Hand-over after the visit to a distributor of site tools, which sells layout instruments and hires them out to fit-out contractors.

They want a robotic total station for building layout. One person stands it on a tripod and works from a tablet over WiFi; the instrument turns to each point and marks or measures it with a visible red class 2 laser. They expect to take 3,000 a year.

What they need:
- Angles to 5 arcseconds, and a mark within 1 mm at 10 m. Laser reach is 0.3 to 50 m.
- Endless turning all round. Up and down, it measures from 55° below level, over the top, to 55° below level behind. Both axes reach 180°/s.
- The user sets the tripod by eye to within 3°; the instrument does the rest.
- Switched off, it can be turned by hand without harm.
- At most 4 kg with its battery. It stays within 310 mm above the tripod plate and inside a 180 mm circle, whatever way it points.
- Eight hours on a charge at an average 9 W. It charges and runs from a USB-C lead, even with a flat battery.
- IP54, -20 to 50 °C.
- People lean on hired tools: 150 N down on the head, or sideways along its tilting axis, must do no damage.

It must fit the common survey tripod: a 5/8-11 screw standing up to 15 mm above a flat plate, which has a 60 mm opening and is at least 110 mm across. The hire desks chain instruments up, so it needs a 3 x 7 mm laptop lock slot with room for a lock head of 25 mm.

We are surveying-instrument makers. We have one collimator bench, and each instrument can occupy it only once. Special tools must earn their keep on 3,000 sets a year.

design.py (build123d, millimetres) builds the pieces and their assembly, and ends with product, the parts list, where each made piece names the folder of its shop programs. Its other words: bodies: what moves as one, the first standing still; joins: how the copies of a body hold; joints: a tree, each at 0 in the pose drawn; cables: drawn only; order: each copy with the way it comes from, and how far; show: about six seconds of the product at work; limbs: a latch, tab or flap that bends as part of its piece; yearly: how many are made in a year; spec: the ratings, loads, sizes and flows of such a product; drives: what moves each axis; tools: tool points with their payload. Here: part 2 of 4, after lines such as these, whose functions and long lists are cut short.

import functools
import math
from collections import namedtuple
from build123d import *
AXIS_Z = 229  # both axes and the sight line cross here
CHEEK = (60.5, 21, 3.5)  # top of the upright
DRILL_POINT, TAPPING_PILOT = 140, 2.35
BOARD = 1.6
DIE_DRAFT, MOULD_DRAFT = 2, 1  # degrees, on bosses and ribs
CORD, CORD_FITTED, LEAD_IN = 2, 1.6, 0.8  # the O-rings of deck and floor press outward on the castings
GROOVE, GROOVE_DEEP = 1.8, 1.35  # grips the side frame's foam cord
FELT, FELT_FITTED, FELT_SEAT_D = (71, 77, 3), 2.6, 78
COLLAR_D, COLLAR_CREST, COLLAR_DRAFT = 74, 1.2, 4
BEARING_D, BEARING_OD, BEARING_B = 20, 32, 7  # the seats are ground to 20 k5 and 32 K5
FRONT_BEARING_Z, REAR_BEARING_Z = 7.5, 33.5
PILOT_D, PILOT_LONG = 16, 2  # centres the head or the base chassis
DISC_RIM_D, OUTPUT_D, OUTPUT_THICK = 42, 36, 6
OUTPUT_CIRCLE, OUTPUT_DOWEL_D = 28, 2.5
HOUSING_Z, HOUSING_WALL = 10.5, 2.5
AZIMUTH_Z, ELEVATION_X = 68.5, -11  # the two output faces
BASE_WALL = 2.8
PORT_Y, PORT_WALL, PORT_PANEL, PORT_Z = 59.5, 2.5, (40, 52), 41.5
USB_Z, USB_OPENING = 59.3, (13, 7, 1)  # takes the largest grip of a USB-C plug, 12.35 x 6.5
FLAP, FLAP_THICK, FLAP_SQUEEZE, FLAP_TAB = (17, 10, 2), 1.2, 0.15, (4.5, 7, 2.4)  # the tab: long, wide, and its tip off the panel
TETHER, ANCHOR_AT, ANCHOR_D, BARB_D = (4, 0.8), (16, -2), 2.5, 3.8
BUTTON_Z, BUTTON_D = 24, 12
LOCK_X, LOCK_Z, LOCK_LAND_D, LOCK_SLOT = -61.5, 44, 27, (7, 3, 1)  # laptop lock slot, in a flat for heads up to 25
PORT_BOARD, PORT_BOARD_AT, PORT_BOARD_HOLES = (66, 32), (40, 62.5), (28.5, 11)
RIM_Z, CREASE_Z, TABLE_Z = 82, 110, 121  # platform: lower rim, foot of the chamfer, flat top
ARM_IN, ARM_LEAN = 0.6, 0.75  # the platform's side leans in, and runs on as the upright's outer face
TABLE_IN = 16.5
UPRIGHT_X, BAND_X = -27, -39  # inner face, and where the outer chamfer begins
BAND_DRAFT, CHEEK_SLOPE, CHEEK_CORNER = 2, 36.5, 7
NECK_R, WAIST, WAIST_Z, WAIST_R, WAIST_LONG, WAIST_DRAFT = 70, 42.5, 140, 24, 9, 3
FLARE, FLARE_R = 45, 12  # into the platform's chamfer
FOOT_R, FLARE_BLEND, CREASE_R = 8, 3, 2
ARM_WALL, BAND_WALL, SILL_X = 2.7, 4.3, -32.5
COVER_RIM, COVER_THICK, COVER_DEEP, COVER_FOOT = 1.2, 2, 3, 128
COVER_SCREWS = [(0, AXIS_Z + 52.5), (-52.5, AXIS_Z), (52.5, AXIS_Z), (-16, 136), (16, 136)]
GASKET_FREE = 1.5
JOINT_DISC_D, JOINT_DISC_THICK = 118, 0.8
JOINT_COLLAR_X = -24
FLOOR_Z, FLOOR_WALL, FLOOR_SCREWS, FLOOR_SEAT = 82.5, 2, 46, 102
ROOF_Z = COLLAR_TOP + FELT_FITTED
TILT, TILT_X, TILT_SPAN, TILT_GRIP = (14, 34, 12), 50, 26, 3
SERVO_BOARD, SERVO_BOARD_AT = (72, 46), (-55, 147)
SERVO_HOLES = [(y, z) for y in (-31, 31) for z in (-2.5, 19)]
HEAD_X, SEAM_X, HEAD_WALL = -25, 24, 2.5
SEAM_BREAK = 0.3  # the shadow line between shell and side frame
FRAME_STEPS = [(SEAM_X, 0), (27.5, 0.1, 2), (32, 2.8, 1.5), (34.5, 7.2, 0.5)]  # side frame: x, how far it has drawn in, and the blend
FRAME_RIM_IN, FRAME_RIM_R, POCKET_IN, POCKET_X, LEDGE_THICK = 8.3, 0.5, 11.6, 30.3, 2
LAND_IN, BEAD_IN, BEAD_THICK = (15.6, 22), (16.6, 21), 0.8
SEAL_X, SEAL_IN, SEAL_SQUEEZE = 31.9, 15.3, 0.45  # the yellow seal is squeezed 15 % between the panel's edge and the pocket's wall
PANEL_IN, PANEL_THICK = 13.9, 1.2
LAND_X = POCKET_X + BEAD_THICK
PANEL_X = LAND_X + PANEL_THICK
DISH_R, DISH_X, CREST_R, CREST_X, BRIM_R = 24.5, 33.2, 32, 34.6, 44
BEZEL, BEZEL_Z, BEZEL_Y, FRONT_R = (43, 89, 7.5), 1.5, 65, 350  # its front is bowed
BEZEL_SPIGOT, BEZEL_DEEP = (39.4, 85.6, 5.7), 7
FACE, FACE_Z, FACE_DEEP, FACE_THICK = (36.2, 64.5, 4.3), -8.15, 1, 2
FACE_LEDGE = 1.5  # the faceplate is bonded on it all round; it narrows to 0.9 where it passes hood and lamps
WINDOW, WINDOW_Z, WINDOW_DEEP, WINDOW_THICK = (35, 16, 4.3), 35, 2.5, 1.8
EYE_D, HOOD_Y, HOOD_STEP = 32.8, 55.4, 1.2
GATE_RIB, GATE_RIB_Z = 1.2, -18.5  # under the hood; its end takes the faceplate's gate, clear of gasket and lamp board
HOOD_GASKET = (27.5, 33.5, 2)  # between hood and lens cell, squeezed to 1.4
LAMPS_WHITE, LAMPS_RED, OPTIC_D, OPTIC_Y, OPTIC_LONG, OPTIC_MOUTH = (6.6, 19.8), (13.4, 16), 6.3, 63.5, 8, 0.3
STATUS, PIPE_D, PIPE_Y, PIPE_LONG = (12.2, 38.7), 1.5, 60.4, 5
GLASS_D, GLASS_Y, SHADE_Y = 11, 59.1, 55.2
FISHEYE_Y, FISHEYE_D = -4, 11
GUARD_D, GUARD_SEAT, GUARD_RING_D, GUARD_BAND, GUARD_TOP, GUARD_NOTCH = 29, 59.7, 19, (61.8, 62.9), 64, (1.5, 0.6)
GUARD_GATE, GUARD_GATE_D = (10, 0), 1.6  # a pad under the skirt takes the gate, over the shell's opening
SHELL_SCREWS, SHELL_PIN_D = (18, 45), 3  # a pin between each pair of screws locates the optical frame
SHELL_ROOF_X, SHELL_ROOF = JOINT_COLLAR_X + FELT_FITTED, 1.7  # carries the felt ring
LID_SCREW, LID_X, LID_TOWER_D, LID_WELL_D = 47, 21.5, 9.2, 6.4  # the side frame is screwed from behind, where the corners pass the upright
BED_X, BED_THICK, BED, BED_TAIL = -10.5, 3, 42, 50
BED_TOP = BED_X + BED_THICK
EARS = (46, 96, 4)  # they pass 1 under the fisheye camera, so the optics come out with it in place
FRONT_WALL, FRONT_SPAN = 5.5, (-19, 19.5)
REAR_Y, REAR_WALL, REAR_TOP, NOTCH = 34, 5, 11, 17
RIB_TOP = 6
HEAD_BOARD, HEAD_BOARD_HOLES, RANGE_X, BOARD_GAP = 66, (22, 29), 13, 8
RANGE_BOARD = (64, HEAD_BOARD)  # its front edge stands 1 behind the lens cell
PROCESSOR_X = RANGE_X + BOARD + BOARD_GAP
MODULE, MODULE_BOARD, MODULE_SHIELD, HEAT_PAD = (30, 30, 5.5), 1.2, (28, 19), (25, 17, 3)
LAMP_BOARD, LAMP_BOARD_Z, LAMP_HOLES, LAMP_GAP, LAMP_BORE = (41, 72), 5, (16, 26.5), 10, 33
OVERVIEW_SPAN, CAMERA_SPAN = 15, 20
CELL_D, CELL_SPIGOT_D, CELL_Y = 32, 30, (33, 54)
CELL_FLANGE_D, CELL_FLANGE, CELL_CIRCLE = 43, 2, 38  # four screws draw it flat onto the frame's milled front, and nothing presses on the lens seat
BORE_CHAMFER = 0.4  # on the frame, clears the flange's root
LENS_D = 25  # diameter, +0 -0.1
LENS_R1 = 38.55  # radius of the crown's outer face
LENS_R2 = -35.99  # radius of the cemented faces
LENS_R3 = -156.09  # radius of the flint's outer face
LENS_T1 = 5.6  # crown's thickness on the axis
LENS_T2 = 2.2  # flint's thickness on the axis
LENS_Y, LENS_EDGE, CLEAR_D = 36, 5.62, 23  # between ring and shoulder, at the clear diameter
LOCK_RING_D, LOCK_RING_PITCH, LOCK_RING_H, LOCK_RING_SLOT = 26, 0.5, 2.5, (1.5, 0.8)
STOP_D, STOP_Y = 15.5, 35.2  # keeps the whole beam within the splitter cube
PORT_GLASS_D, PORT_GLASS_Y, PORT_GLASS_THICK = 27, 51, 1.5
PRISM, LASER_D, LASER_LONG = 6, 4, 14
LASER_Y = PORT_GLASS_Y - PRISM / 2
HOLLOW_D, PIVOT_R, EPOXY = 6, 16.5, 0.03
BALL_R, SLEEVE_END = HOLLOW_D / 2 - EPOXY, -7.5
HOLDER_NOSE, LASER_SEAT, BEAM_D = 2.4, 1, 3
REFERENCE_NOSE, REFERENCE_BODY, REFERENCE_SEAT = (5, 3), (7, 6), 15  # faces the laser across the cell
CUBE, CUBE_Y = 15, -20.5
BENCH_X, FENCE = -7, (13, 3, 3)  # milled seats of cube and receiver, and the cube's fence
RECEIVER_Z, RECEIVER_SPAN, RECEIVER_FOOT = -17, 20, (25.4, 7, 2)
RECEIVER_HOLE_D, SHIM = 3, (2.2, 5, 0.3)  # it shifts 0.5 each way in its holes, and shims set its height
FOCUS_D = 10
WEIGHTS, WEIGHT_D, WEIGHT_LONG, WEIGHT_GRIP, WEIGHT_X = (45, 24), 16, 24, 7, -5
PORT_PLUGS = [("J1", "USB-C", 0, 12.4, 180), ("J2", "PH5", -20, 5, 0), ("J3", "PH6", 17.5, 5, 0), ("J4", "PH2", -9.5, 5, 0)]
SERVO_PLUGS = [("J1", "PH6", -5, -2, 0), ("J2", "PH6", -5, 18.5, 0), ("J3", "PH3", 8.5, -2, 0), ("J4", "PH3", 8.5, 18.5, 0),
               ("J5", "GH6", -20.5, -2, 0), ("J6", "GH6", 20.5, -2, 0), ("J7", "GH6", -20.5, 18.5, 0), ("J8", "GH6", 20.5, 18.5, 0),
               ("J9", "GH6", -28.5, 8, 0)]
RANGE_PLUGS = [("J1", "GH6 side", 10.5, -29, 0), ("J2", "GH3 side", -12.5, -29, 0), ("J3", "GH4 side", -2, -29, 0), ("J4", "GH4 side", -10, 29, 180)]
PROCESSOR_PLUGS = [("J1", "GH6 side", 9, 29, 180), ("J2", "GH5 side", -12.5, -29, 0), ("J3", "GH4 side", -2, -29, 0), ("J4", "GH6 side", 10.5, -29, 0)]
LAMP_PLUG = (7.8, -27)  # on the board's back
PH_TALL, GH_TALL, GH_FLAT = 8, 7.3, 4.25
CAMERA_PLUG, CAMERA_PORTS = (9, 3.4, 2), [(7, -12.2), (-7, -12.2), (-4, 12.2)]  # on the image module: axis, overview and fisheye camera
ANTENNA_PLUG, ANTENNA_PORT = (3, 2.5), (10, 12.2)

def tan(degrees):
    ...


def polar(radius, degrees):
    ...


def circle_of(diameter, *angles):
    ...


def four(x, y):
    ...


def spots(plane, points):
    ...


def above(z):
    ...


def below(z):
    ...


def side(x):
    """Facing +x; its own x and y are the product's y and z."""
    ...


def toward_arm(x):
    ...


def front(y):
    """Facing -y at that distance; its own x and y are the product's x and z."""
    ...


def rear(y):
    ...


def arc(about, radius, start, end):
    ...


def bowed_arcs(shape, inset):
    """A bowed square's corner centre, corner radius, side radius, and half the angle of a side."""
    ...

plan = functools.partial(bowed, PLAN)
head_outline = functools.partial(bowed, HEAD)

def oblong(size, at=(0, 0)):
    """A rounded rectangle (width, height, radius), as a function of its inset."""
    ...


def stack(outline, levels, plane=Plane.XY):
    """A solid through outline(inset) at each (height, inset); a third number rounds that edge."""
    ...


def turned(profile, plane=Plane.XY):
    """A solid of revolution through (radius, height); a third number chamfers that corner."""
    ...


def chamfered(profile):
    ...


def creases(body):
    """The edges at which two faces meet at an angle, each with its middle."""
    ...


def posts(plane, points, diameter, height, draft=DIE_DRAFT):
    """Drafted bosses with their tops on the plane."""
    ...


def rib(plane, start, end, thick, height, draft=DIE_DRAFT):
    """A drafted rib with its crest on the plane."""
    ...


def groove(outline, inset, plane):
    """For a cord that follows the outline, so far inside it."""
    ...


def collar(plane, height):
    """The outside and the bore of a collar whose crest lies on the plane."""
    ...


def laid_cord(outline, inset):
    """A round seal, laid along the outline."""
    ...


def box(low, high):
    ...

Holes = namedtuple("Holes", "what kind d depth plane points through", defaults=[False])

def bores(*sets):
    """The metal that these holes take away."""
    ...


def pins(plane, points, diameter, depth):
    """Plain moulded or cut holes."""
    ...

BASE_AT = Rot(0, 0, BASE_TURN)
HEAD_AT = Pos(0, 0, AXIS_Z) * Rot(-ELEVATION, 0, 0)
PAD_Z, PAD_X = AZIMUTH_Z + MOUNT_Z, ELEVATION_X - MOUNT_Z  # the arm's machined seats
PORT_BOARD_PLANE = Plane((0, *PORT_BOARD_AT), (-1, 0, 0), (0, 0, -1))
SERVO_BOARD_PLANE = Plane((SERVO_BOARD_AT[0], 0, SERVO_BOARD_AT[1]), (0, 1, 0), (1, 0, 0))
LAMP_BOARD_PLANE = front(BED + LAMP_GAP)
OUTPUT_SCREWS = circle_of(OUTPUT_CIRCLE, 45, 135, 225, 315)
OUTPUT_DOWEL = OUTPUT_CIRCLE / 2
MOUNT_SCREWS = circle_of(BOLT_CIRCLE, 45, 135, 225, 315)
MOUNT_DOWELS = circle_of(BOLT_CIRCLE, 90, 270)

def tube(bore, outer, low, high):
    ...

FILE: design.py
def make_power_key():
    with BuildPart() as key:
        add(turned([(0, 1.3), (4, 1.3), (4, 1), (4.4, 1), (4.4, 1.5), (7, 1.5, 0.7), (7, 0), (BUTTON_D / 2, 0), (BUTTON_D / 2, -11), (4.5, -11), (4.5, -15), (0, -15)]))
    return key.part


def make_power_key_nut():
    with BuildPart() as nut:
        with BuildSketch():
            RegularPolygon(7.5, 6, major_radius=False)
            Circle(BUTTON_D / 2, mode=Mode.SUBTRACT)
        extrude(amount=-2.5)
    return nut.part


def disc(diameter, thick):
    with BuildPart() as part:
        Cylinder(diameter / 2, thick, align=(Align.CENTER, Align.CENTER, Align.MIN))
    return part.part


def make_vent():
    return disc(6.5, 0.3)


def circuit_board(size, holes, hole_d):
    with BuildPart() as board:
        with BuildSketch():
            RectangleRounded(*size, 2)
            with Locations(holes):
                Circle(hole_d / 2, mode=Mode.SUBTRACT)
        extrude(amount=BOARD)
    return board.part


def make_port_board():
    return circuit_board(PORT_BOARD, four(*PORT_BOARD_HOLES), 2.7)


# ================================================================ arm
def arm_lean(z):
    return ARM_IN + (z - RIM_Z) * tan(ARM_LEAN)


def band_inset(x):
    return (UPRIGHT_X - x) * tan(BAND_DRAFT)


def cheek_inset(x):
    return band_inset(BAND_X) + (BAND_X - x) * tan(CHEEK_SLOPE)


def upright_outline(inset, flare=FLARE, foot=CREASE_Z - 8, shape=CHEEK):
    """The upright from the side: a bowed top that narrows to a waist and flares into the platform. With flare None its sides run straight down."""
    centre, corner, flank, angle = bowed_arcs(shape, inset)
    half = shape[0] - inset
    right = [arc((centre, AXIS_Z + centre), corner, 90 - angle, angle), arc((half - flank, AXIS_Z), flank, angle, 0)]
    if flare is not None:
        hub, hollow = Vector(CHEEK[0] - NECK_R, AXIS_Z), Vector(WAIST + WAIST_R, WAIST_Z)
        span = hollow - hub
        turn = math.degrees(math.atan2(span.Y, span.X) + math.acos((NECK_R + WAIST_R) / span.length))
        neck, waist = arc(hub, NECK_R - inset, 0, turn), arc(hollow, WAIST_R + inset, 180 + turn, 180 + WAIST_DRAFT)
        right += [neck, Edge.make_line(neck @ 1, waist @ 0), waist]
    if flare:
        knee = hollow + Vector(polar(WAIST_R - FLARE_R, 180 + WAIST_DRAFT)) + Vector(polar(WAIST_LONG, 270 + WAIST_DRAFT))
        blend = arc(knee, FLARE_R + inset, 180 + WAIST_DRAFT, 180 + flare)
        right += [Edge.make_line(waist @ 1, blend @ 0), blend]
    end, way = right[-1] @ 1, right[-1] % 1
    toe = end + way * ((foot - end.Y) / way.Y)
    right.append(Edge.make_line(end, toe))
    top, sole = arc((0, AXIS_Z + half - flank), flank, 90 - angle, 90 + angle), Edge.make_line(toe, (-toe.X, foot))
    return Face(Wire([top, *right, sole, *(e.mirror(Plane.YZ) for e in right)]))


def cover_outline(inset):
    outline = upright_outline(inset, 0, COVER_FOOT + inset)
    return outline.fillet_2d(6 - inset, outline.vertices().group_by(Axis.Y)[0])


def upright_body(band_wall, wall):
    """The upright's band and outer chamfer, so far inside its skin."""
    def cheek(inset):  # its corners keep a radius at the outer face
        return upright_outline(0, None, shape=(CHEEK[0] - inset, max(CHEEK[1] - inset, CHEEK_CORNER - wall), CHEEK[2]))

    slant = wall / math.cos(math.radians(CHEEK_SLOPE))
    with BuildPart() as upright:
        add(stack(upright_outline, [(x, band_inset(x) + band_wall) for x in (-66, -2)], Plane.YZ))
        with BuildPart(mode=Mode.INTERSECT):
            add(stack(cheek, [(x, cheek_inset(x) + slant) for x in (-67, BAND_X + 1, 1)], Plane.YZ))
            add(box((-100, -100, 0), (100, 100, WAIST_Z - 1)))
    return upright.part


def platform_body(wall):
    """The platform's chamfer and top, running out past its side."""
    slope = (TABLE_IN - arm_lean(CREASE_Z)) / (TABLE_Z - CREASE_Z)
    slant, low = wall * math.hypot(1, slope), CREASE_Z - 2 - 1.5 * wall
    inset = lambda z: TABLE_IN + slant - (TABLE_Z - z) * slope
    return stack(plan, [(RIM_Z - 5, inset(low) - 1), (low, inset(low)), (TABLE_Z - wall, inset(TABLE_Z - wall), 3)])


@functools.cache
def arm_skin():
    with BuildPart() as arm:
        add(upright_body(0, 0))
        with BuildSketch(Plane.XZ):  # the inner face, and its blend into the platform
            with BuildLine():
                blend = JernArc((UPRIGHT_X, TABLE_Z + FOOT_R - 0.5), (0, -1), FOOT_R, 75)
                ramp = PolarLine(blend @ 1, 40, -15)
                Polyline(ramp @ 1, ((ramp @ 1).X, 300), (UPRIGHT_X, 300), blend @ 0)
            make_face()
        extrude(amount=100, both=True, mode=Mode.SUBTRACT)
        add(platform_body(0))
        add(stack(plan, [(RIM_Z, ARM_IN), (300, arm_lean(300))]), mode=Mode.INTERSECT)
        fillet([e for e, p in creases(arm.part) if CREASE_Z + 0.5 < p.Z < TABLE_Z and -50 < p.X < UPRIGHT_X + 4], FLARE_BLEND)
        fillet([e for e, p in creases(arm.part) if abs(p.Z - CREASE_Z) < 0.01 or p.Z > CREASE_Z and p.X < BAND_X + 4], CREASE_R)
    return arm.part


AZIMUTH_SEAT, ELEVATION_SEAT = below(PAD_Z), Plane((PAD_X, 0, AXIS_Z), (0, 0, -1), (1, 0, 0))
TILT_SCREWS = [(TILT_X, y) for y in (-TILT_SPAN / 2, TILT_SPAN / 2)]
COVER_SEAT = side(UPRIGHT_X - COVER_DEEP)
PLATFORM_HOLES = [Holes("azimuth unit", "tap", 3, 7, AZIMUTH_SEAT, MOUNT_SCREWS), Holes("its dowels", "ream", 2.98, 5.2, AZIMUTH_SEAT, MOUNT_DOWELS),
                  Holes("tilt sensor", "tap", 3, 6, AZIMUTH_SEAT, TILT_SCREWS), Holes("floor", "tap", 3, 7, below(FLOOR_SEAT), four(FLOOR_SCREWS, FLOOR_SCREWS))]
UPRIGHT_HOLES = [Holes("elevation unit", "tap", 3, 7, ELEVATION_SEAT, MOUNT_SCREWS), Holes("its dowels", "ream", 2.98, 5.2, ELEVATION_SEAT, MOUNT_DOWELS),
                 Holes("servo board", "tap", 2.5, 4.2, SERVO_BOARD_PLANE, SERVO_HOLES), Holes("cover", "tap", 3, 6, COVER_SEAT, COVER_SCREWS)]


@functools.cache
def arm_room(stock=0.0):
    """The arm's inside, open under the platform and toward the head, less its bosses and ribs."""
    with BuildPart() as room:
        add(upright_body(BAND_WALL, ARM_WALL))
        add(box((UPRIGHT_X - COVER_DEEP, -100, 0), (100, 100, 300)), mode=Mode.SUBTRACT)
        with BuildSketch(Plane.XZ):  # the sill under the cover's opening
            Polygon((SILL_X, WAIST_Z), (SILL_X + 1.5, CREASE_Z - 10), (0, CREASE_Z - 10), (0, WAIST_Z), align=None)
        extrude(amount=100, both=True, mode=Mode.SUBTRACT)
        add(platform_body(ARM_WALL))
        add(stack(plan, [(RIM_Z, ARM_IN + ARM_WALL - LEAD_IN / 2), *((z, arm_lean(z) + ARM_WALL) for z in (RIM_Z + LEAD_IN, 300))]), mode=Mode.INTERSECT)
        for seat in (AZIMUTH_SEAT, ELEVATION_SEAT):
            add(posts(seat.offset(stock), MOUNT_SCREWS + MOUNT_DOWELS, 6.5, 12 + stock), mode=Mode.SUBTRACT)
            add([rib(seat.offset(-1.5), p, [1.8 * v for v in p], 2.2, 10) for p in MOUNT_SCREWS if seat is ELEVATION_SEAT and p[0] < 0 or seat is AZIMUTH_SEAT and p[0] > 0], mode=Mode.SUBTRACT)
        add(posts(AZIMUTH_SEAT.offset(stock), TILT_SCREWS, 6.5, 12), mode=Mode.SUBTRACT)
        for x, y in four(FLOOR_SCREWS, FLOOR_SCREWS):
            add(posts(below(FLOOR_SEAT), [(x, y)], 6.2, 17 if x > 0 else 26, 1.2), mode=Mode.SUBTRACT)
        add(posts(SERVO_BOARD_PLANE, SERVO_HOLES, 5.6, 8), mode=Mode.SUBTRACT)
        for y, z in COVER_SCREWS[:3]:
            add(rib(COVER_SEAT, (y, z), (1.2 * y, AXIS_Z + 1.2 * (z - AXIS_Z)), 6, 22, 1.2), mode=Mode.SUBTRACT)
        for y, z in COVER_SCREWS[3:]:
            add(stack(oblong((16, 7, 2), (UPRIGHT_X - COVER_DEEP - 1.5, y)), [(z - 3.5, 0.2), (WAIST_Z, 0)]), mode=Mode.SUBTRACT)
    return room.part


def cover_recess():
    return stack(cover_outline, [(UPRIGHT_X - COVER_DEEP, COVER_RIM + 0.1), (UPRIGHT_X + 1, COVER_RIM - 0.1)], Plane.YZ)


def arm_casting(stock=0.0):
    with BuildPart() as arm:
        add(arm_skin())
        add(cover_recess(), mode=Mode.SUBTRACT)
        add(arm_room(stock), mode=Mode.SUBTRACT)
    return arm.part


def make_arm():
    with BuildPart() as arm:
        add(arm_casting())
        add(bores(*PLATFORM_HOLES, *UPRIGHT_HOLES), mode=Mode.SUBTRACT)
    return arm.part


def countersinks(plane, points, depth):
    """For ISO 10642 M3."""
    cutter = turned([(0, 1), (3.4, 1), (3.4, -0.05), (1.7, -1.75), (1.8, -depth), (0, -depth)])
    return [place * cutter for place in spots(plane, points)]


def make_joint_cover():
    """The upright's inner face, with the collar that reaches into the head and runs on its felt ring."""
    back = UPRIGHT_X - COVER_THICK
    outside, bore = collar(side(JOINT_COLLAR_X).shift_origin((JOINT_COLLAR_X, 0, AXIS_Z)), JOINT_COLLAR_X - back)
    with BuildPart() as cover:
        add(stack(cover_outline, [(back, COVER_RIM + 0.25), (UPRIGHT_X, COVER_RIM + 0.35)], Plane.YZ))
        add(outside)
        add(bore, mode=Mode.SUBTRACT)
        add([place * Solid.make_cone(3.1, 3.3, COVER_DEEP - COVER_THICK) for place in spots(COVER_SEAT, COVER_SCREWS)])
        add(countersinks(side(UPRIGHT_X), COVER_SCREWS, COVER_DEEP), mode=Mode.SUBTRACT)
    return cover.part


JOINT_DISC_BORE = COLLAR_D + COLLAR_CREST + 1


def make_joint_disc():
    """Narrows the gap to the head. It is bonded to the cover, whose screws pass through it."""
    with BuildPart() as ring:
        with BuildSketch():
            Circle(JOINT_DISC_D / 2)
            Circle(JOINT_DISC_BORE / 2, mode=Mode.SUBTRACT)
            with Locations([(y, z - AXIS_Z) for y, z in COVER_SCREWS[:3]]):
                Circle(3.75, mode=Mode.SUBTRACT)
        extrude(amount=JOINT_DISC_THICK)
    return ring.part


GASKET_IN = (COVER_RIM + 0.15, COVER_RIM + 3.25)


def make_cover_gasket():
    with BuildPart() as gasket:
        with BuildSketch():
            add(cover_outline(GASKET_IN[0]))
            add(cover_outline(GASKET_IN[1]), mode=Mode.SUBTRACT)
        extrude(amount=GASKET_FREE, dir=(0, 0, 1))
    return gasket.part


FLOOR_CORD_Z = FLOOR_Z + FLOOR_WALL + CORD / 2
FLOOR_SEAL_IN = arm_lean(FLOOR_CORD_Z) + ARM_WALL + CORD_FITTED


def make_floor_seal():
    return laid_cord(plan, FLOOR_SEAL_IN - CORD_FITTED / 2)


def make_platform_floor():
    top, roof, cups = FLOOR_Z + FLOOR_WALL, ROOF_Z + FLOOR_WALL, four(FLOOR_SCREWS, FLOOR_SCREWS)
    with BuildPart() as floor:
        add(stack(plan, [(FLOOR_Z, ARM_IN + ARM_WALL + 0.2), (top, ARM_IN + ARM_WALL + 0.35)]))
        add(stack(plan, [(top, FLOOR_SEAL_IN - 0.02), (top + 3, FLOOR_SEAL_IN + 0.04)]))  # carries the O-ring
        add(stack(plan, [(top, FLOOR_SEAL_IN + 1.4), (top + 3, FLOOR_SEAL_IN + 1.3)]), mode=Mode.SUBTRACT)
        add(posts(above(roof), [(0, 0)], FELT_SEAT_D + 2 * FLOOR_WALL, roof - top))
        add(posts(above(ROOF_Z), [(0, 0)], FELT_SEAT_D, ROOF_Z - FLOOR_Z), mode=Mode.SUBTRACT)  # seat of the felt ring
        add(posts(above(roof), [(0, 0)], FELT[0], FLOOR_WALL), mode=Mode.SUBTRACT)
        add(posts(above(FLOOR_SEAT), cups, 10, FLOOR_SEAT - top, MOULD_DRAFT))
        add(posts(above(FLOOR_SEAT - FLOOR_WALL), cups, 6.6, FLOOR_SEAT - top, MOULD_DRAFT), mode=Mode.SUBTRACT)
        add(pins(above(FLOOR_SEAT), cups, 3.4, FLOOR_WALL), mode=Mode.SUBTRACT)
    return floor.part


def make_tilt_sensor():
    with BuildPart() as sensor:
        Box(TILT[0], TILT[1], TILT_GRIP, align=(Align.CENTER, Align.CENTER, Align.MIN))
        Box(TILT[0], TILT_SPAN - 8, TILT[2], align=(Align.CENTER, Align.CENTER, Align.MIN))
        fillet(sensor.edges().filter_by(Axis.Z).group_by(Axis.Z)[0], 2)
        add(pins(above(TILT_GRIP), [(0, y) for _, y in TILT_SCREWS], 3.2, TILT_GRIP), mode=Mode.SUBTRACT)
    return sensor.part


def make_servo_board():
    return circuit_board(SERVO_BOARD, SERVO_HOLES, 2.7)


# ================================================================ head: shell and covers
HEAD_TAPER = (SEAM_X - HEAD_X) * tan(MOULD_DRAFT)
LID_SCREWS = four(LID_SCREW, LID_SCREW)
SHELL_PINS = [(0, z) for z in (SHELL_SCREWS[1], -SHELL_SCREWS[1])]


@functools.cache
def head_skin():
    return stack(head_outline, [(HEAD_X, HEAD_TAPER, 2.5), (SEAM_X, 0)], Plane.YZ)


def head_hollow(wall):
    return stack(head_outline, [(HEAD_X + HEAD_WALL, HEAD_TAPER + wall, 1), (SEAM_X, wall)], Plane.YZ)


@functools.cache
def head_room():
    with BuildPart() as room:
        add(head_hollow(HEAD_WALL))
        add(posts(side(SHELL_ROOF_X + SHELL_ROOF), [(0, 0)], FELT_SEAT_D + 2 * SHELL_ROOF, 4), mode=Mode.SUBTRACT)
        add(posts(side(BED_X), four(*SHELL_SCREWS), 5.8, 14, MOULD_DRAFT), mode=Mode.SUBTRACT)
        add([rib(side(BED_X - 2), (y, z), (y, 1.4 * z), 1.1, 12, 0.7) for y, z in four(*SHELL_SCREWS) + SHELL_PINS], mode=Mode.SUBTRACT)
        add([place * turned([(0, BED_TOP), (SHELL_PIN_D / 2 - 0.05, BED_TOP, 0.5), (SHELL_PIN_D / 2 - 0.04, BED_X), (SHELL_PIN_D / 2 + 0.15, HEAD_X), (0, HEAD_X)])
             for place in spots(Plane.YZ, SHELL_PINS)], mode=Mode.SUBTRACT)
        add(posts(side(BED_X), four(*SHELL_SCREWS), TAPPING_PILOT, 11, -0.6))
        add(posts(side(LID_X), LID_SCREWS, LID_TOWER_D, LID_X - HEAD_X, 0.6), mode=Mode.SUBTRACT)
    return room.part


def front_opening():
    return stack(oblong(BEZEL_SPIGOT, (0, BEZEL_Z)), [(52, -0.05), (70, -0.35)], Plane.XZ)


def top_opening():
    return Pos(0, FISHEYE_Y) * turned([(0, 56), (GUARD_D / 2 - 1.6, 56), (GUARD_D / 2 - 1.5, GUARD_SEAT), (GUARD_D / 2, GUARD_SEAT), (GUARD_D / 2 + 0.3, 70), (0, 70)])


def make_head_shell():
    with BuildPart() as shell:
        add(head_skin())
        chamfer(shell.faces().sort_by(Axis.X)[-1].edges(), SEAM_BREAK)
        add(head_room(), mode=Mode.SUBTRACT)
        add(posts(side(SHELL_ROOF_X), [(0, 0)], FELT_SEAT_D, 6), mode=Mode.SUBTRACT)  # seat of the felt ring; its draft drains outward
        add(posts(side(SHELL_ROOF_X + SHELL_ROOF), [(0, 0)], FELT[0], SHELL_ROOF), mode=Mode.SUBTRACT)
        add([front_opening(), top_opening()], mode=Mode.SUBTRACT)
        add(posts(side(LID_X - HEAD_WALL), LID_SCREWS, LID_WELL_D, LID_X - HEAD_X, 0.6), mode=Mode.SUBTRACT)
        add(pins(side(LID_X), LID_SCREWS, 3.2, HEAD_WALL), mode=Mode.SUBTRACT)
    return shell.part


LIP_IN = HEAD_WALL + 0.1
LEDGE_X, FRAME_CORD_IN = POCKET_X - LEDGE_THICK, LIP_IN - GROOVE / 2 - 0.05


def frame_pocket():
    """What the side frame leaves free for seal and panel."""
    return stack(head_outline, [(POCKET_X, POCKET_IN + 0.05), (SEAL_X, POCKET_IN), (FRAME_STEPS[-1][0], FRAME_RIM_IN)], Plane.YZ)


def make_side_frame():
    with BuildPart() as frame:
        add(stack(head_outline, FRAME_STEPS, Plane.YZ))
        add(stack(head_outline, [(LID_X, LIP_IN + 0.15), (SEAM_X, LIP_IN)], Plane.YZ))
        with BuildPart(mode=Mode.SUBTRACT):  # cored out under the rim
            add(stack(head_outline, [(LID_X, LIP_IN + 1.3), (LEDGE_X, LIP_IN + 1.5), (POCKET_X, 5), (SEAL_X, 7.4)], Plane.YZ))
            add(stack(head_outline, [(LEDGE_X, POCKET_IN - 1.7), (POCKET_X + 0.5, POCKET_IN - 1.9), (SEAL_X + 0.1, 8.2)], Plane.YZ), mode=Mode.SUBTRACT)
        add(frame_pocket(), mode=Mode.SUBTRACT)
        fillet(frame.faces().sort_by(Axis.X)[-1].inner_wires()[0].edges(), FRAME_RIM_R)
        add(stack(head_outline, [(POCKET_X, LAND_IN[0] - 0.05), (LAND_X, LAND_IN[0])], Plane.YZ))
        with BuildPart(mode=Mode.SUBTRACT):  # the bead's channel
            add(stack(head_outline, [(POCKET_X, BEAD_IN[0] + 0.05), (LAND_X, BEAD_IN[0])], Plane.YZ))
            add(stack(head_outline, [(POCKET_X, BEAD_IN[1] - 0.05), (LAND_X, BEAD_IN[1])], Plane.YZ), mode=Mode.SUBTRACT)
        add(stack(head_outline, [(LEDGE_X, LAND_IN[1] + 0.1), (LAND_X, LAND_IN[1])], Plane.YZ), mode=Mode.SUBTRACT)
        add(posts(toward_arm(LID_X), LID_SCREWS, 6, SEAL_X + 0.1 - LID_X, 0.6))
        add(posts(toward_arm(LID_X), LID_SCREWS, TAPPING_PILOT, POCKET_X - LID_X, -0.6), mode=Mode.SUBTRACT)
        add(groove(head_outline, FRAME_CORD_IN, side(SEAM_X)), mode=Mode.SUBTRACT)
    return frame.part


def make_frame_seal():
    return laid_cord(head_outline, FRAME_CORD_IN)


def make_panel_seal():
    """Its foot is caught under the panel, and puts no load on the bead."""
    lip = PANEL_IN + SEAL_SQUEEZE
    with BuildPart() as seal:
        add(stack(head_outline, [(POCKET_X, POCKET_IN + 0.05), (SEAL_X, POCKET_IN + 0.1)], Plane.YZ))
        add(stack(head_outline, [(LAND_X, lip + 0.05), (SEAL_X - SEAL_SQUEEZE, lip), (SEAL_X, PANEL_IN)], Plane.YZ), mode=Mode.SUBTRACT)
        add(stack(head_outline, [(POCKET_X, SEAL_IN), (SEAL_X, SEAL_IN - 0.1)], Plane.YZ), mode=Mode.SUBTRACT)
    return seal.part


def panel_form(under, far):
    """All that lies behind the panel's outer face, or under less than that: a dish within a gentle crest."""
    def wave(start, end):
        middle = (Vector(start) + Vector(end)) / 2
        return [Edge.make_tangent_arc(start, (1, 0), middle), Edge.make_tangent_arc(end, (-1, 0), middle)]

    dish, crest, brim = (DISH_R, DISH_X - under), (CREST_R, CREST_X - under), (BRIM_R, PANEL_X - under)
    with BuildPart() as form:
        with BuildSketch(Plane.XZ):
            with BuildLine():
                add(wave(dish, crest) + wave(crest, brim))
                Polyline(brim, (far, brim[1]), (far, SEAM_X - 10), (0, SEAM_X - 10), (0, dish[1]), dish)
            make_face()
        revolve(axis=Axis.Z)
    return form.part


def make_side_panel():
    with BuildPart() as panel:
        add(panel_form(0, 70))
        add(panel_form(PANEL_THICK, 75), mode=Mode.SUBTRACT)
        with BuildSketch():
            add(head_outline(PANEL_IN + 0.05))
        extrude(amount=2 * CREST_X, both=True, mode=Mode.INTERSECT)
    return panel.part


def bow(deep):
    """All that lies behind the bezel's bowed front, so far below it."""
    return Solid.make_cylinder(FRONT_R - deep, 120, Plane((-60, FRONT_R - BEZEL_Y, 0), (0, 1, 0), (1, 0, 0)))


def drafted(size, z, grow=0.0, draft=MOULD_DRAFT):
    """A prism along the sight; it has its size at the faceplate, and narrows forward by draft."""
    return stack(oblong(size, (0, z)), [(y, (y - BEZEL_Y + 3) * tan(draft) - grow) for y in (50, 70)], Plane.XZ)


LAMPS = four(*LAMPS_WHITE) + four(*LAMPS_RED)

def make_bezel():
    with BuildPart() as bezel:
        add(drafted(BEZEL, BEZEL_Z, draft=2))
        add(bow(0), mode=Mode.INTERSECT)
        for size, z, deep in ((FACE, FACE_Z, FACE_DEEP + FACE_THICK), (WINDOW, WINDOW_Z, WINDOW_DEEP + WINDOW_THICK)):
            add(drafted(size, z, 0.15, -2) - bow(deep), mode=Mode.SUBTRACT)
        fillet(bezel.faces().filter_by(GeomType.CYLINDER).sort_by(Axis.Y)[0].edges(), 0.9)
        add(head_skin(), mode=Mode.SUBTRACT)
        with BuildPart():  # spigot and ledges
            add(drafted(BEZEL_SPIGOT, BEZEL_Z, 0, -MOULD_DRAFT) & head_skin())
            add(bow(BEZEL_DEEP), mode=Mode.SUBTRACT)
            add(drafted(WINDOW, WINDOW_Z, 0.15, -2) - bow(WINDOW_DEEP + WINDOW_THICK), mode=Mode.SUBTRACT)
        add(drafted(FACE, FACE_Z, -FACE_LEDGE), mode=Mode.SUBTRACT)
        add(posts(front(BEZEL_Y), [(0, 0)], EYE_D + 1.5, 10, MOULD_DRAFT) + posts(front(BEZEL_Y), LAMPS, OPTIC_D + 0.4, 10, MOULD_DRAFT), mode=Mode.SUBTRACT)
        add(drafted(WINDOW, WINDOW_Z, -1), mode=Mode.SUBTRACT)
    return bezel.part


def make_faceplate():
    with BuildPart() as plate:
        add(drafted(FACE, FACE_Z, draft=2))
        add(bow(FACE_DEEP + FACE_THICK), mode=Mode.SUBTRACT)
        add(turned([(0, HOOD_Y), (EYE_D / 2 + 0.2, HOOD_Y), (EYE_D / 2 + 0.55, BEZEL_Y), (0, BEZEL_Y)], Plane.XZ))  # lens hood
        add(rib(rear(-HOOD_Y), (0, -EYE_D / 2), (0, GATE_RIB_Z), GATE_RIB, BEZEL_Y - HOOD_Y, 0.6))
        add(bow(FACE_DEEP), mode=Mode.INTERSECT)
        lip = BEZEL_Y - FACE_DEEP
        add(turned([(0, HOOD_Y), (HOOD_GASKET[0] / 2, HOOD_Y), (HOOD_GASKET[0] / 2 + 0.1, HOOD_Y + HOOD_STEP), (EYE_D / 2 - 1.3, HOOD_Y + HOOD_STEP + 0.3),
                    (EYE_D / 2 - 0.8, lip - 1), (EYE_D / 2 + 0.2, lip + 0.1), (0, lip + 0.1)], Plane.XZ), mode=Mode.SUBTRACT)
        add(pins(front(BEZEL_Y), LAMPS, OPTIC_D + 0.16, 5), mode=Mode.SUBTRACT)
        mouths = plate.faces().filter_by(GeomType.CYLINDER).sort_by(Axis.Y)[0].inner_wires().sort_by(SortBy.LENGTH)[:len(LAMPS)]
        chamfer(mouths.edges(), OPTIC_MOUTH)
    return plate.part


def make_hood_gasket():
    with BuildPart() as gasket:
        add(tube(*HOOD_GASKET[:2], 0, HOOD_GASKET[2]))
    return gasket.part


STATUS_LAMPS = [(x, STATUS[1]) for x in (-STATUS[0], STATUS[0])]


def make_camera_window():
    axis = Plane.XZ.shift_origin((0, 0, WINDOW_Z))
    with BuildPart() as window:
        add(drafted(WINDOW, WINDOW_Z, -0.05, 2))
        add(bow(WINDOW_DEEP + WINDOW_THICK), mode=Mode.SUBTRACT)
        add(turned([(0, SHADE_Y), (5.4, SHADE_Y), (6.7, GLASS_Y - 1), (6.8, BEZEL_Y), (0, BEZEL_Y)], axis))  # shade
        add(bow(WINDOW_DEEP), mode=Mode.INTERSECT)
        add(turned([(0, SHADE_Y), (3.8, SHADE_Y), (4.6, GLASS_Y), (GLASS_D / 2 + 0.05, GLASS_Y), (GLASS_D / 2 + 0.2, BEZEL_Y), (0, BEZEL_Y)], axis), mode=Mode.SUBTRACT)
        add(pins(front(BEZEL_Y), STATUS_LAMPS, PIPE_D + 0.05, 10), mode=Mode.SUBTRACT)
    return window.part


OPTIC_RIM = 2.2


def make_lamp_optic():
    """A reflecting cone over the lamp, with a stepped front."""
    with BuildPart() as optic:
        add(turned([(0, -0.1), (1, -0.3), (1.3, -0.8), (1.6, -0.2), (2.2, -0.7), (2.6, 0), (OPTIC_D / 2, 0, 0.2), (OPTIC_D / 2, -OPTIC_RIM),
                    (2.4, -OPTIC_LONG), (1.4, -OPTIC_LONG), (1.2, -3.5), (0, -3.9)]))
    return optic.part


GUARD_ROOF = GUARD_TOP - 3


def make_fisheye_guard():
    """A skirt rises from the shell to an upright band; the crown above it has two notches beside the lens."""
    rim, ring, bore, (foot, brow) = GUARD_D / 2 - 0.08, GUARD_RING_D / 2, FISHEYE_D / 2 + 0.05, GUARD_BAND
    with BuildPart() as guard:
        add(turned([(rim, GUARD_SEAT), (rim - 0.05, GUARD_SEAT + 1), (rim - 0.6, GUARD_SEAT + 1), (ring + 0.05, foot), (ring, brow, 0.2), (bore + 0.7, GUARD_TOP),
                    (bore, GUARD_TOP - 0.3), (bore, GUARD_ROOF), (ring - 1.5, GUARD_ROOF), (ring - 1.3, foot - 1.3), (rim - 1.8, GUARD_SEAT)]))
        add(posts(below(GUARD_SEAT), [GUARD_GATE], GUARD_GATE_D, 1, 10))
        add(stack(oblong((2 * bore + 2.4, GUARD_NOTCH[0], 0.3)), [(GUARD_TOP - GUARD_NOTCH[1], 0), (GUARD_TOP, -0.05)]), mode=Mode.SUBTRACT)
    return guard.part


# ================================================================ head: optical frame and optics
CAMERA_SCREWS = [(0, z) for z in (-CAMERA_SPAN / 2, CAMERA_SPAN / 2)]
OVERVIEW_SCREWS = [(x, WINDOW_Z) for x in (-OVERVIEW_SPAN / 2, OVERVIEW_SPAN / 2)]
RECEIVER_SCREWS = [(CUBE_Y + y, RECEIVER_Z) for y in (-RECEIVER_SPAN / 2, RECEIVER_SPAN / 2)]
WEIGHT_SCREWS = [(WEIGHTS[0], z) for z in (-WEIGHTS[1], WEIGHTS[1])]
CELL_SCREWS = circle_of(CELL_CIRCLE, 45, 135, 225, 315)
FRAME_UNDER = Plane((ELEVATION_X, 0, 0), (0, 0, -1), (-1, 0, 0))
BED_UNDER = FRAME_UNDER.offset(ELEVATION_X - BED_X)
FRAME_HOLES = {
    "shaft side": [Holes("output screws", "drill", 3.4, BED_TOP - ELEVATION_X, FRAME_UNDER, OUTPUT_SCREWS, True),
                   Holes("shaft pilot", "ream", PILOT_D, BED_TOP - ELEVATION_X, FRAME_UNDER, [(0, 0)], True),
                   Holes("output dowel", "ream", OUTPUT_DOWEL_D + 0.03, BED_TOP - ELEVATION_X, FRAME_UNDER, [(OUTPUT_DOWEL, 0)], True),
                   Holes("weights", "tap", 3, WEIGHT_X - BED_X, BED_UNDER, [(-z, -y) for y, z in WEIGHT_SCREWS], True),
                   Holes("shell's pin", "ream", SHELL_PIN_D, BED_THICK, BED_UNDER, [(-z, -y) for y, z in SHELL_PINS[:1]], True),
                   Holes("shell's second pin", "drill", SHELL_PIN_D + 0.1, BED_THICK, BED_UNDER, [(-z, -y) for y, z in SHELL_PINS[1:]], True),
                   Holes("receiver", "tap", 2, BENCH_X - BED_X + 0.5, BED_UNDER, [(-z, -y) for y, z in RECEIVER_SCREWS], True)],
    "board side": [Holes("shell screws", "drill", 3.4, BED_THICK, side(BED_TOP), four(*SHELL_SCREWS), True),
                   Holes("board spacers", "tap", 3, 6, side(RANGE_X), four(*HEAD_BOARD_HOLES))],
    "front": [Holes("lamp board spacers", "tap", 2.5, FRONT_WALL + 0.5, front(BED), four(*LAMP_HOLES), True),
              Holes("lens cell", "tap", 2.5, FRONT_WALL + 0.5, front(BED), CELL_SCREWS, True),
              Holes("overview camera", "tap", 2, 3.7, front(BED), OVERVIEW_SCREWS)],
    "rear": [Holes("focus unit", "ream", FOCUS_D, REAR_WALL + 1, rear(REAR_Y), [(0, 0)], True),
             Holes("camera", "tap", 2, REAR_WALL + 1, rear(REAR_Y), CAMERA_SCREWS, True)]}


def frame_casting(stock=0.0):
    """The optical frame as it leaves the die, without the objective's bore. Its front is formed by a slide."""
    rib_z = HEAD_BOARD_HOLES[1]
    with BuildPart() as frame:
        add(stack(oblong((BED + BED_TAIL + 8, 2 * BED, 8), ((BED_TAIL - BED - 8) / 2, 0)), [(BED_X, 0), (BED_TOP, 0.15)], Plane.YZ))
        add(stack(oblong(EARS), [(BED_X, 0), (BED_TOP, 0.15)], Plane.YZ))
        add(stack(oblong((30, 2 * NOTCH, 1.5), (REAR_Y + 15.6, 0)), [(BED_X, 0), (BED_TOP, -0.15)], Plane.YZ), mode=Mode.SUBTRACT)
        add(stack(oblong((2 * FRONT_WALL, 2 * BED - 2, 1.5), (-BED, 0)), [(BED_X, -0.5), (FRONT_SPAN[1], 0)], Plane.YZ))
        add(stack(oblong((2 * FRONT_WALL, 2 * LAMP_HOLES[1] + 9, 1.5), (-BED, 0)), [(FRONT_SPAN[0], 0), (BED_X, -0.3)], Plane.YZ))
        add(stack(oblong((REAR_WALL, 2 * rib_z + 2, 1), (REAR_Y + 0.3 - REAR_WALL / 2, 0)), [(BED_X, -0.3), (REAR_TOP, 0)], Plane.YZ))
        add([rib(side(RIB_TOP), (-BED + 2, z), (REAR_Y - 3, z), 2.2, RIB_TOP - BED_TOP, 1.5) for z in (-rib_z, rib_z)])
        add(posts(side(RANGE_X), four(*HEAD_BOARD_HOLES), 6, RANGE_X - BED_TOP, 1.2))
        add(posts(side(WEIGHT_X), WEIGHT_SCREWS, 8, WEIGHT_X - BED_TOP))
        for size, z in (((FENCE[0], CUBE + 1, 1), 0.5), ((*RECEIVER_FOOT[:2], 3.3), RECEIVER_Z)):  # seats of cube and receiver
            add(stack(oblong(size, (CUBE_Y, z)), [(BED_TOP, -0.05), (BENCH_X + stock, 0)], Plane.YZ))
        add(stack(oblong((FENCE[0], FENCE[1] + 0.5, 1), (CUBE_Y, (CUBE + FENCE[1] - 0.5) / 2)), [(BED_TOP, -0.15), (BENCH_X + FENCE[2], 0)], Plane.YZ))
        add(posts(FRAME_UNDER.offset(stock), [(0, 0)], OUTPUT_D, 2, 10))
        add(box((-50, -100, -100), (50, -BED - stock, 100)), mode=Mode.SUBTRACT)
    return frame.part


def make_optical_frame():
    with BuildPart() as frame:
        add(frame_casting())
        add(pins(front(BED), [(0, 0)], CELL_SPIGOT_D, BED - CELL_Y[0] + 0.5), mode=Mode.SUBTRACT)
        add(posts(rear(BORE_CHAMFER - BED), [(0, 0)], CELL_SPIGOT_D, BORE_CHAMFER, 45), mode=Mode.SUBTRACT)
        add(box((-20, REAR_Y, 2 - NOTCH), (20, BED, NOTCH - 2)), mode=Mode.SUBTRACT)  # the camera's seat
        add(box((BENCH_X, CUBE_Y - CUBE / 2, -CUBE / 2), (0, CUBE_Y + CUBE / 2, CUBE / 2)), mode=Mode.SUBTRACT)  # the fence's flank
        add(bores(*(holes for group in FRAME_HOLES.values() for holes in group)), mode=Mode.SUBTRACT)
    return frame.part


# The lens cell and what it holds lie along z, which is the distance ahead of the elevation axis.
LENS_SEAT, CELL_RELIEF = LENS_Y + LENS_EDGE, (LENS_Y + 0.3, LENS_Y + 1.5)
CELL_FRONT = [(CELL_D / 2, CELL_Y[1], 0.3), (PORT_GLASS_D / 2 + 0.05, CELL_Y[1], 0.4), (PORT_GLASS_D / 2 + 0.05, PORT_GLASS_Y), (CLEAR_D / 2, PORT_GLASS_Y)]
CELL_INSIDE = [(CLEAR_D / 2, LENS_SEAT), (LENS_D / 2 + 0.04, LENS_SEAT), (LENS_D / 2 + 0.04, CELL_RELIEF[1]), (LOCK_RING_D / 2, CELL_RELIEF[1]), (LOCK_RING_D / 2, CELL_Y[0])]
CELL_SPIGOT = [(CELL_SPIGOT_D / 2 - 0.015, CELL_Y[0], 0.4), (CELL_SPIGOT_D / 2 - 0.015, BED), (CELL_FLANGE_D / 2, BED)]
CELL_BARREL = [(CELL_FLANGE_D / 2, BED + CELL_FLANGE), (CELL_D / 2, BED + CELL_FLANGE)]
CELL_PROFILE = CELL_FRONT + CELL_INSIDE + CELL_SPIGOT + CELL_BARREL
LASER_SIDE = Plane((0, -CELL_D / 2, LASER_Y), (1, 0, 0), (0, -1, 0))
REFERENCE_SIDE = Plane((0, CELL_D / 2, LASER_Y), (1, 0, 0), (0, 1, 0))
FLANGE_HOLES = Holes("cell screws", "drill", 2.9, CELL_FLANGE, below(BED), CELL_SCREWS, True)
BEAM_HOLE = Holes("beam", "drill", BEAM_D, (CELL_D - CLEAR_D) / 2 + 0.5, LASER_SIDE, [(0, 0)], True)
REFERENCE_HOLES = [Holes("reference receiver", "ream", REFERENCE_NOSE[0], (CELL_D - CLEAR_D) / 2 + 0.5, REFERENCE_SIDE, [(0, 0)], True),
                   Holes("its shoulder", "sink", REFERENCE_BODY[0] + 0.5, CELL_D / 2 - REFERENCE_SEAT, REFERENCE_SIDE, [(0, 0)])]


def make_lens_cell():
    with BuildPart() as cell:
        add(turned(CELL_PROFILE))
        with Locations((0, -PIVOT_R, LASER_Y)):
            Sphere(HOLLOW_D / 2, rotation=(90, 0, 0), mode=Mode.SUBTRACT)  # for the laser's holder
        add(bores(FLANGE_HOLES, BEAM_HOLE, *REFERENCE_HOLES), mode=Mode.SUBTRACT)
    return cell.part


# The laser's holder lies about its ball's centre, and the beam runs along z.
HOLDER_BORE, NOSE_R = LASER_D + 0.05, math.sqrt(BALL_R**2 - HOLDER_NOSE**2)
HOLDER_REAR = [(HOLDER_BORE / 2, SLEEVE_END), (BALL_R, SLEEVE_END, 0.3), (BALL_R, 0)]


def make_laser_holder():
    with BuildPart() as holder:
        with BuildSketch(Plane.XZ):
            with BuildLine():
                ball = RadiusArc((BALL_R, 0), (NOSE_R, HOLDER_NOSE), -BALL_R)
                Polyline(ball @ 1, (BEAM_D / 2, HOLDER_NOSE), (BEAM_D / 2, LASER_SEAT), (HOLDER_BORE / 2, LASER_SEAT), *chamfered(HOLDER_REAR))
            make_face()
        revolve(axis=Axis.Z)
    return holder.part


LENS_RING = [(CLEAR_D / 2, LENS_Y), (CLEAR_D / 2, STOP_Y), (STOP_D / 2, STOP_Y), (STOP_D / 2, LENS_Y - LOCK_RING_H),
             (LOCK_RING_D / 2, LENS_Y - LOCK_RING_H), (LOCK_RING_D / 2, LENS_Y)]


def make_lens_ring():
    with BuildPart() as ring:
        add(turned(LENS_RING))
        with Locations((0, 0, LENS_Y - LOCK_RING_H)):
            Box(2 * LOCK_RING_D, LOCK_RING_SLOT[0], 2 * LOCK_RING_SLOT[1], mode=Mode.SUBTRACT)  # slots for the key
    return ring.part


def lens_helper(top, r_top, low, r_low):
    """A lens between two round faces: their heights on the axis and their radii, a radius above 0 being centred below."""
    drop = lambda r, y: r - math.copysign(math.sqrt(r * r - y * y), r)
    with BuildPart() as lens:
        with BuildSketch(Plane.XZ):
            with BuildLine():
                a = ThreePointArc(*[(y, top - drop(r_top, y)) for y in (0, LENS_D / 4, LENS_D / 2)])
                b = ThreePointArc(*[(y, low - drop(r_low, y)) for y in (0, LENS_D / 4, LENS_D / 2)])
                Line(a @ 0, b @ 0)
                Line(a @ 1, b @ 1)
            make_face()
        revolve(axis=Axis.Z)
    return lens.part


def make_lens_flint():
    back = LENS_R3 + math.sqrt(LENS_R3**2 - LENS_D**2 / 4)  # the rear vertex stands below the edge
    return lens_helper(back + LENS_T2, LENS_R2, back, LENS_R3)


def make_lens_crown():
    glue = LENS_R3 + math.sqrt(LENS_R3**2 - LENS_D**2 / 4) + LENS_T2
    return lens_helper(glue + LENS_T1, LENS_R1, glue, LENS_R2)


def make_objective_window():
    return disc(PORT_GLASS_D, PORT_GLASS_THICK)


def make_coupling_mirror():
    """Two cemented prisms. The laser enters by the lower face and turns ahead through the window; a fiftieth of it goes straight on to the reference receiver."""
    with BuildPart() as cube:
        Box(PRISM, PRISM, PRISM, align=(Align.CENTER, Align.CENTER, Align.MAX))
    return cube.part


def make_laser():
    return disc(LASER_D, LASER_LONG)


def make_reference_receiver():
    """Gives the beat of the outgoing light. The distance is the return's phase against it, so the laser's drift drops out."""
    (nose, reach), (body, long) = REFERENCE_NOSE, REFERENCE_BODY
    with BuildPart() as receiver:
        add(turned([(0, -reach), (nose / 2 - 0.025, -reach, 0.3), (nose / 2 - 0.025, 0), (body / 2, 0), (body / 2, long, 0.3), (0, long)]))
    return receiver.part


def make_beam_splitter():
    with BuildPart() as cube:
        Box(CUBE, CUBE, CUBE)
    return cube.part


RECEIVER_X = BENCH_X + SHIM[2]


def make_receiver():
    """Filter, on a foot with two ears."""
    with BuildPart() as receiver:
        with BuildSketch():
            SlotOverall(*RECEIVER_FOOT[:2])
            with GridLocations(RECEIVER_SPAN, 0, 2, 1):
                Circle(RECEIVER_HOLE_D / 2, mode=Mode.SUBTRACT)
        extrude(amount=RECEIVER_FOOT[2])
        Box(14, 12, -2 * RECEIVER_X, align=(Align.CENTER, Align.CENTER, Align.MIN))
        with Locations((0, 6, -RECEIVER_X)):
            Cylinder(5.5, 5, rotation=(90, 0, 0))
    return receiver.part


def make_focus_unit():
    with BuildPart() as unit:
        add(turned([(3.8, 0), (FOCUS_D / 2 - 0.02, 0), (FOCUS_D / 2 - 0.02, 3.5), (7, 3.5), (7, 18), (5.5, 18), (5.5, 16), (0, 16.5), (0, 4), (3.8, 4)]))
        with Locations((0, -10.5, 11)):
            Cylinder(4, 12)  # stepper
    return unit.part


def camera(base, span, lens):
    """A camera that looks along z, on a plate with two screw holes along x."""
    with BuildPart() as module:
        with BuildSketch():
            RectangleRounded(*base, 1.5)
            with GridLocations(span, 0, 2, 1):
                Circle(1.1, mode=Mode.SUBTRACT)
        extrude(amount=2)
        add(turned(lens))
    return module.part


def make_axis_camera():
    """Its nose centres in the frame's bore behind the focus unit, and the sensor lies open at the bottom of it."""
    nose = FOCUS_D / 2 - 0.03
    with BuildPart() as module:
        add(camera((CAMERA_SPAN + 6, 16), CAMERA_SPAN, [(nose - 1, 2), (nose, 2), (nose, 3.3, 0.3), (nose - 1, 3.3)]))
        with Locations((0, 0, 2)):
            Box(6.2, 4.7, 1, mode=Mode.SUBTRACT)  # sensor
        Box(13, 13, 3, align=(Align.CENTER, Align.CENTER, Align.MAX))  # electronics
    return module.part


def make_overview_camera():
    return camera((OVERVIEW_SPAN + 5, 11), OVERVIEW_SPAN, [(0, 2), (5.2, 2), (5.2, 7), (4.3, 7), (4.3, 12.5), (3.2, 12.5), (2.6, 11.8), (0, 12.3)])


def make_fisheye_camera():
    with BuildPart() as fisheye:
        add(turned([(0, GUARD_TOP - 0.8), (FISHEYE_D / 2, GUARD_TOP - 0.8), (FISHEYE_D / 2, GUARD_ROOF), (6.8, GUARD_ROOF), (6.8, 52), (0, 52)]))
        with Locations((0, 0, 50.5)):
            Box(13.6, 16, 3)
    return fisheye.part


def make_fisheye_lens():
    with BuildPart() as lens:
        with BuildSketch(Plane.XZ):
            with BuildLine():
                dome = TangentArc((0, GUARD_TOP + 1.2), (FISHEYE_D / 2 - 0.4, GUARD_TOP - 0.5), tangent=(1, 0))
                Polyline(dome @ 1, (FISHEYE_D / 2 - 0.4, GUARD_TOP - 0.8), (0, GUARD_TOP - 0.8), dome @ 0)
            make_face()
        revolve(axis=Axis.Z)
    return lens.part


def make_camera_glass():
    return disc(GLASS_D, 1)


def make_light_pipe():
    return disc(PIPE_D, PIPE_LONG)


WEIGHT_PROFILE = [(1.7, 0), (WEIGHT_D / 2, 0), (WEIGHT_D / 2, WEIGHT_LONG, 0.5), (3.25, WEIGHT_LONG), (3.25, WEIGHT_GRIP), (1.7, WEIGHT_GRIP)]


def make_balance_weight():
    with BuildPart() as weight:
        add(turned(WEIGHT_PROFILE))
    return weight.part


LAMP_NOTCH = 11


def make_lamp_board():
    with BuildPart() as board:
        with BuildSketch():
            with Locations((0, LAMP_BOARD_Z)):
                RectangleRounded(*LAMP_BOARD, 2)
            Circle(LAMP_BORE / 2, mode=Mode.SUBTRACT)
            with Locations((0, WINDOW_Z + LAMP_NOTCH / 2)):  # for the overview camera
                SlotCenterToCenter(LAMP_NOTCH, LAMP_NOTCH, rotation=90, mode=Mode.SUBTRACT)
            with Locations(four(*LAMP_HOLES)):
                Circle(1.35, mode=Mode.SUBTRACT)
        extrude(amount=BOARD)
    return board.part


def make_range_board():
    """Stays on the aligned optics; the screws to the shaft go in through it."""
    with BuildPart() as board:
        add(circuit_board(RANGE_BOARD, four(*HEAD_BOARD_HOLES), 3.2))
        add(pins(above(BOARD), OUTPUT_SCREWS, 6.5, BOARD), mode=Mode.SUBTRACT)
    return board.part


def make_processor_board():
    return circuit_board((HEAD_BOARD, HEAD_BOARD), four(*HEAD_BOARD_HOLES), 3.2)


def make_image_module():
    """Its shield leaves two ledges free for the sockets of cameras and antenna."""
    with BuildPart() as module:
        Box(MODULE[0], MODULE[1], MODULE_BOARD, align=(Align.CENTER, Align.CENTER, Align.MIN))
        Box(*MODULE_SHIELD, MODULE[2], align=(Align.CENTER, Align.CENTER, Align.MIN))
    return module.part


def make_heat_pad():
    with BuildPart() as pad:
        with BuildSketch():
            RectangleRounded(*HEAT_PAD[:2], 2)
        extrude(amount=HEAT_PAD[2])
    return pad.part


def make_antenna():
    """A flexible strip on the shell's rear wall."""
    with BuildPart() as antenna:
        add(head_hollow(HEAD_WALL))
        add(head_hollow(HEAD_WALL + 0.3), mode=Mode.SUBTRACT)
        add(box((8, 50, -15), (18, 70, 15)), mode=Mode.INTERSECT)
    return antenna.part


# ================================================================ plugs and fasteners
def make_plug(kind):
    """A keyed socket with its plug in it; a side plug's cable leaves toward -y."""
    ways = int(kind[2])
    wide, deep, tall = (2 * ways + 1.9, 4.5, PH_TALL) if kind.startswith("PH") else (1.25 * ways + 3.25, GH_FLAT, GH_TALL)
    with BuildPart() as plug:
        if kind.endswith("side"):
            Box(wide, 4, GH_FLAT, align=(Align.CENTER, Align.CENTER, Align.MIN))
            with Locations((0, -3.5, GH_FLAT / 2)):
                Box(wide - 2, 3, 3)
        else:
            Box(wide, deep, tall - 2.5, align=(Align.CENTER, Align.CENTER, Align.MIN))
            Box(wide - 2, deep - 1.2, tall, align=(Align.CENTER, Align.CENTER, Align.MIN))
            with Locations((0, -deep / 2, tall / 2)):
                Box(2, 1, 2)  # key
    return plug.part


def make_camera_plug():
    """A board-to-board socket, with the plug of a camera's flat cable pressed onto it."""
    long, wide, tall = CAMERA_PLUG
    with BuildPart() as plug:
        Box(long - 1, wide - 0.8, tall, align=(Align.CENTER, Align.CENTER, Align.MIN))
        with Locations((0, 0, tall)):
            Box(long, wide, 0.8, align=(Align.CENTER, Align.CENTER, Align.MAX))  # stiffener
    return plug.part


def make_antenna_plug():
    """A U.FL socket with its plug, whose cable leaves toward +x."""
    wide, tall = ANTENNA_PLUG
    with BuildPart() as plug:
        Box(wide, wide, 0.4, align=(Align.CENTER, Align.CENTER, Align.MIN))
        Cylinder(1.2, tall, align=(Align.CENTER, Align.CENTER, Align.MIN))
        with Locations((0, 0, CAMERA_PLUG[2] - 0.4)):
            Box(wide, 1.4, 1.4, align=(Align.MIN, Align.CENTER, Align.CENTER))
    return plug.part


def make_usb_socket():
    with BuildPart() as socket:
        with BuildSketch(front(-3.7)):
            with Locations((0, 1.6)):
                RectangleRounded(9, 3.2, 1.3)
        extrude(amount=7.4)
        with BuildSketch(front(3.7)):  # USB-C, 8.4 x 2.6
            with Locations((0, 1.6)):
                RectangleRounded(8.4, 2.6, 1.1)
                Rectangle(6.7, 0.7, mode=Mode.SUBTRACT)
        extrude(amount=-6.2, mode=Mode.SUBTRACT)
    return socket.part


def make_cap_screw(d, long):
    head, key = {2: (3.8, 1.5), 2.5: (4.5, 2), 3: (5.5, 2.5), 4: (7, 3)}[d]
    with BuildPart() as screw:
        add(turned([(0, d), (head / 2, d, d / 10), (head / 2, 0), (d / 2, 0), (d / 2, -long, 0.12 * d), (0, -long)]))
        with BuildSketch(above(d)):
            RegularPolygon(key / 2, 6, major_radius=False)
        extrude(amount=-0.55 * d, mode=Mode.SUBTRACT)
    return screw.part


def make_pan_screw(d, long, head, high, point):
    with BuildPart() as screw:
        add(turned([(0, high), (0.3 * head, high), (head / 2, 0.45 * high), (head / 2, 0), (d / 2, 0), (d / 2, point - long), (max(d / 2 - point, 0.3), -long), (0, -long)]))
        with Locations((0, 0, high)), PolarLocations(0, 2, angular_range=180):
            Box(0.5 * head, 0.12 * head, 1.2 * high, mode=Mode.SUBTRACT)
    return screw.part


def make_countersunk_screw(long):
    with BuildPart() as screw:
        add(turned([(0, 0), (3.36, 0), (1.5, -1.86), (1.5, -long, 0.3), (0, -long)]))
        with BuildSketch():
            RegularPolygon(1, 6, major_radius=False)
        extrude(amount=-1.3, mode=Mode.SUBTRACT)
    return screw.part


def make_washer(bore, outer, thick):
    with BuildPart() as washer:
        add(tube(bore, outer, 0, thick))
    return washer.part


def make_dowel(d, long):
    with BuildPart() as dowel:
        add(turned([(0, 0), (d / 2, 0, d / 10), (d / 2, long, d / 10), (0, long)]))
    return dowel.part


def make_spacer(d, long, flats):
    with BuildPart() as spacer:
        with BuildSketch():
            RegularPolygon(flats / 2, 6, major_radius=False)
        extrude(amount=long)
        add(pins(Plane.XY, [(0, 0)], d, 6))
        add(pins(above(long), [(0, 0)], d, 6), mode=Mode.SUBTRACT)
    return spacer.part


# ================================================================ places
SIGHT = HEAD_AT * Plane.XZ.location  # z runs along the sight line
FRONT_BEARING, REAR_BEARING = Pos(0, 0, FRONT_BEARING_Z + BEARING_B) * Rot(180, 0, 0), Pos(0, 0, REAR_BEARING_Z)  # back to back
READERS = [Rot(0, 0, a) * Pos(0, 0, HOUSING_Z) * Rot(0, 180, 0) for a in (0, 180)]
BOARDS = [(BASE_AT * PORT_BOARD_PLANE.location, PORT_PLUGS), (SERVO_BOARD_PLANE.location, SERVO_PLUGS),
          (HEAD_AT * side(RANGE_X).location, RANGE_PLUGS), (HEAD_AT * side(PROCESSOR_X).location, PROCESSOR_PLUGS)]
LAMP_PLUG_AT = HEAD_AT * LAMP_BOARD_PLANE.location * Pos(*LAMP_PLUG) * Rot(0, 180, 0)
NUT_SEAT_Y = PORT_Y - PORT_WALL - 0.55  # on the drafted wall
LOCK_SEAT = Plane((LOCK_X + BASE_WALL, 0, LOCK_Z), (0, 1, 0), (-1, 0, -tan(1)))
FLAP_HINGE = (FLAP[0] / 2 + ANCHOR_AT[0] - ANCHOR_D) / 2  # the middle of its strap
FLAP_AT = BASE_AT * rear(PORT_Y).location * Pos(0, USB_Z)
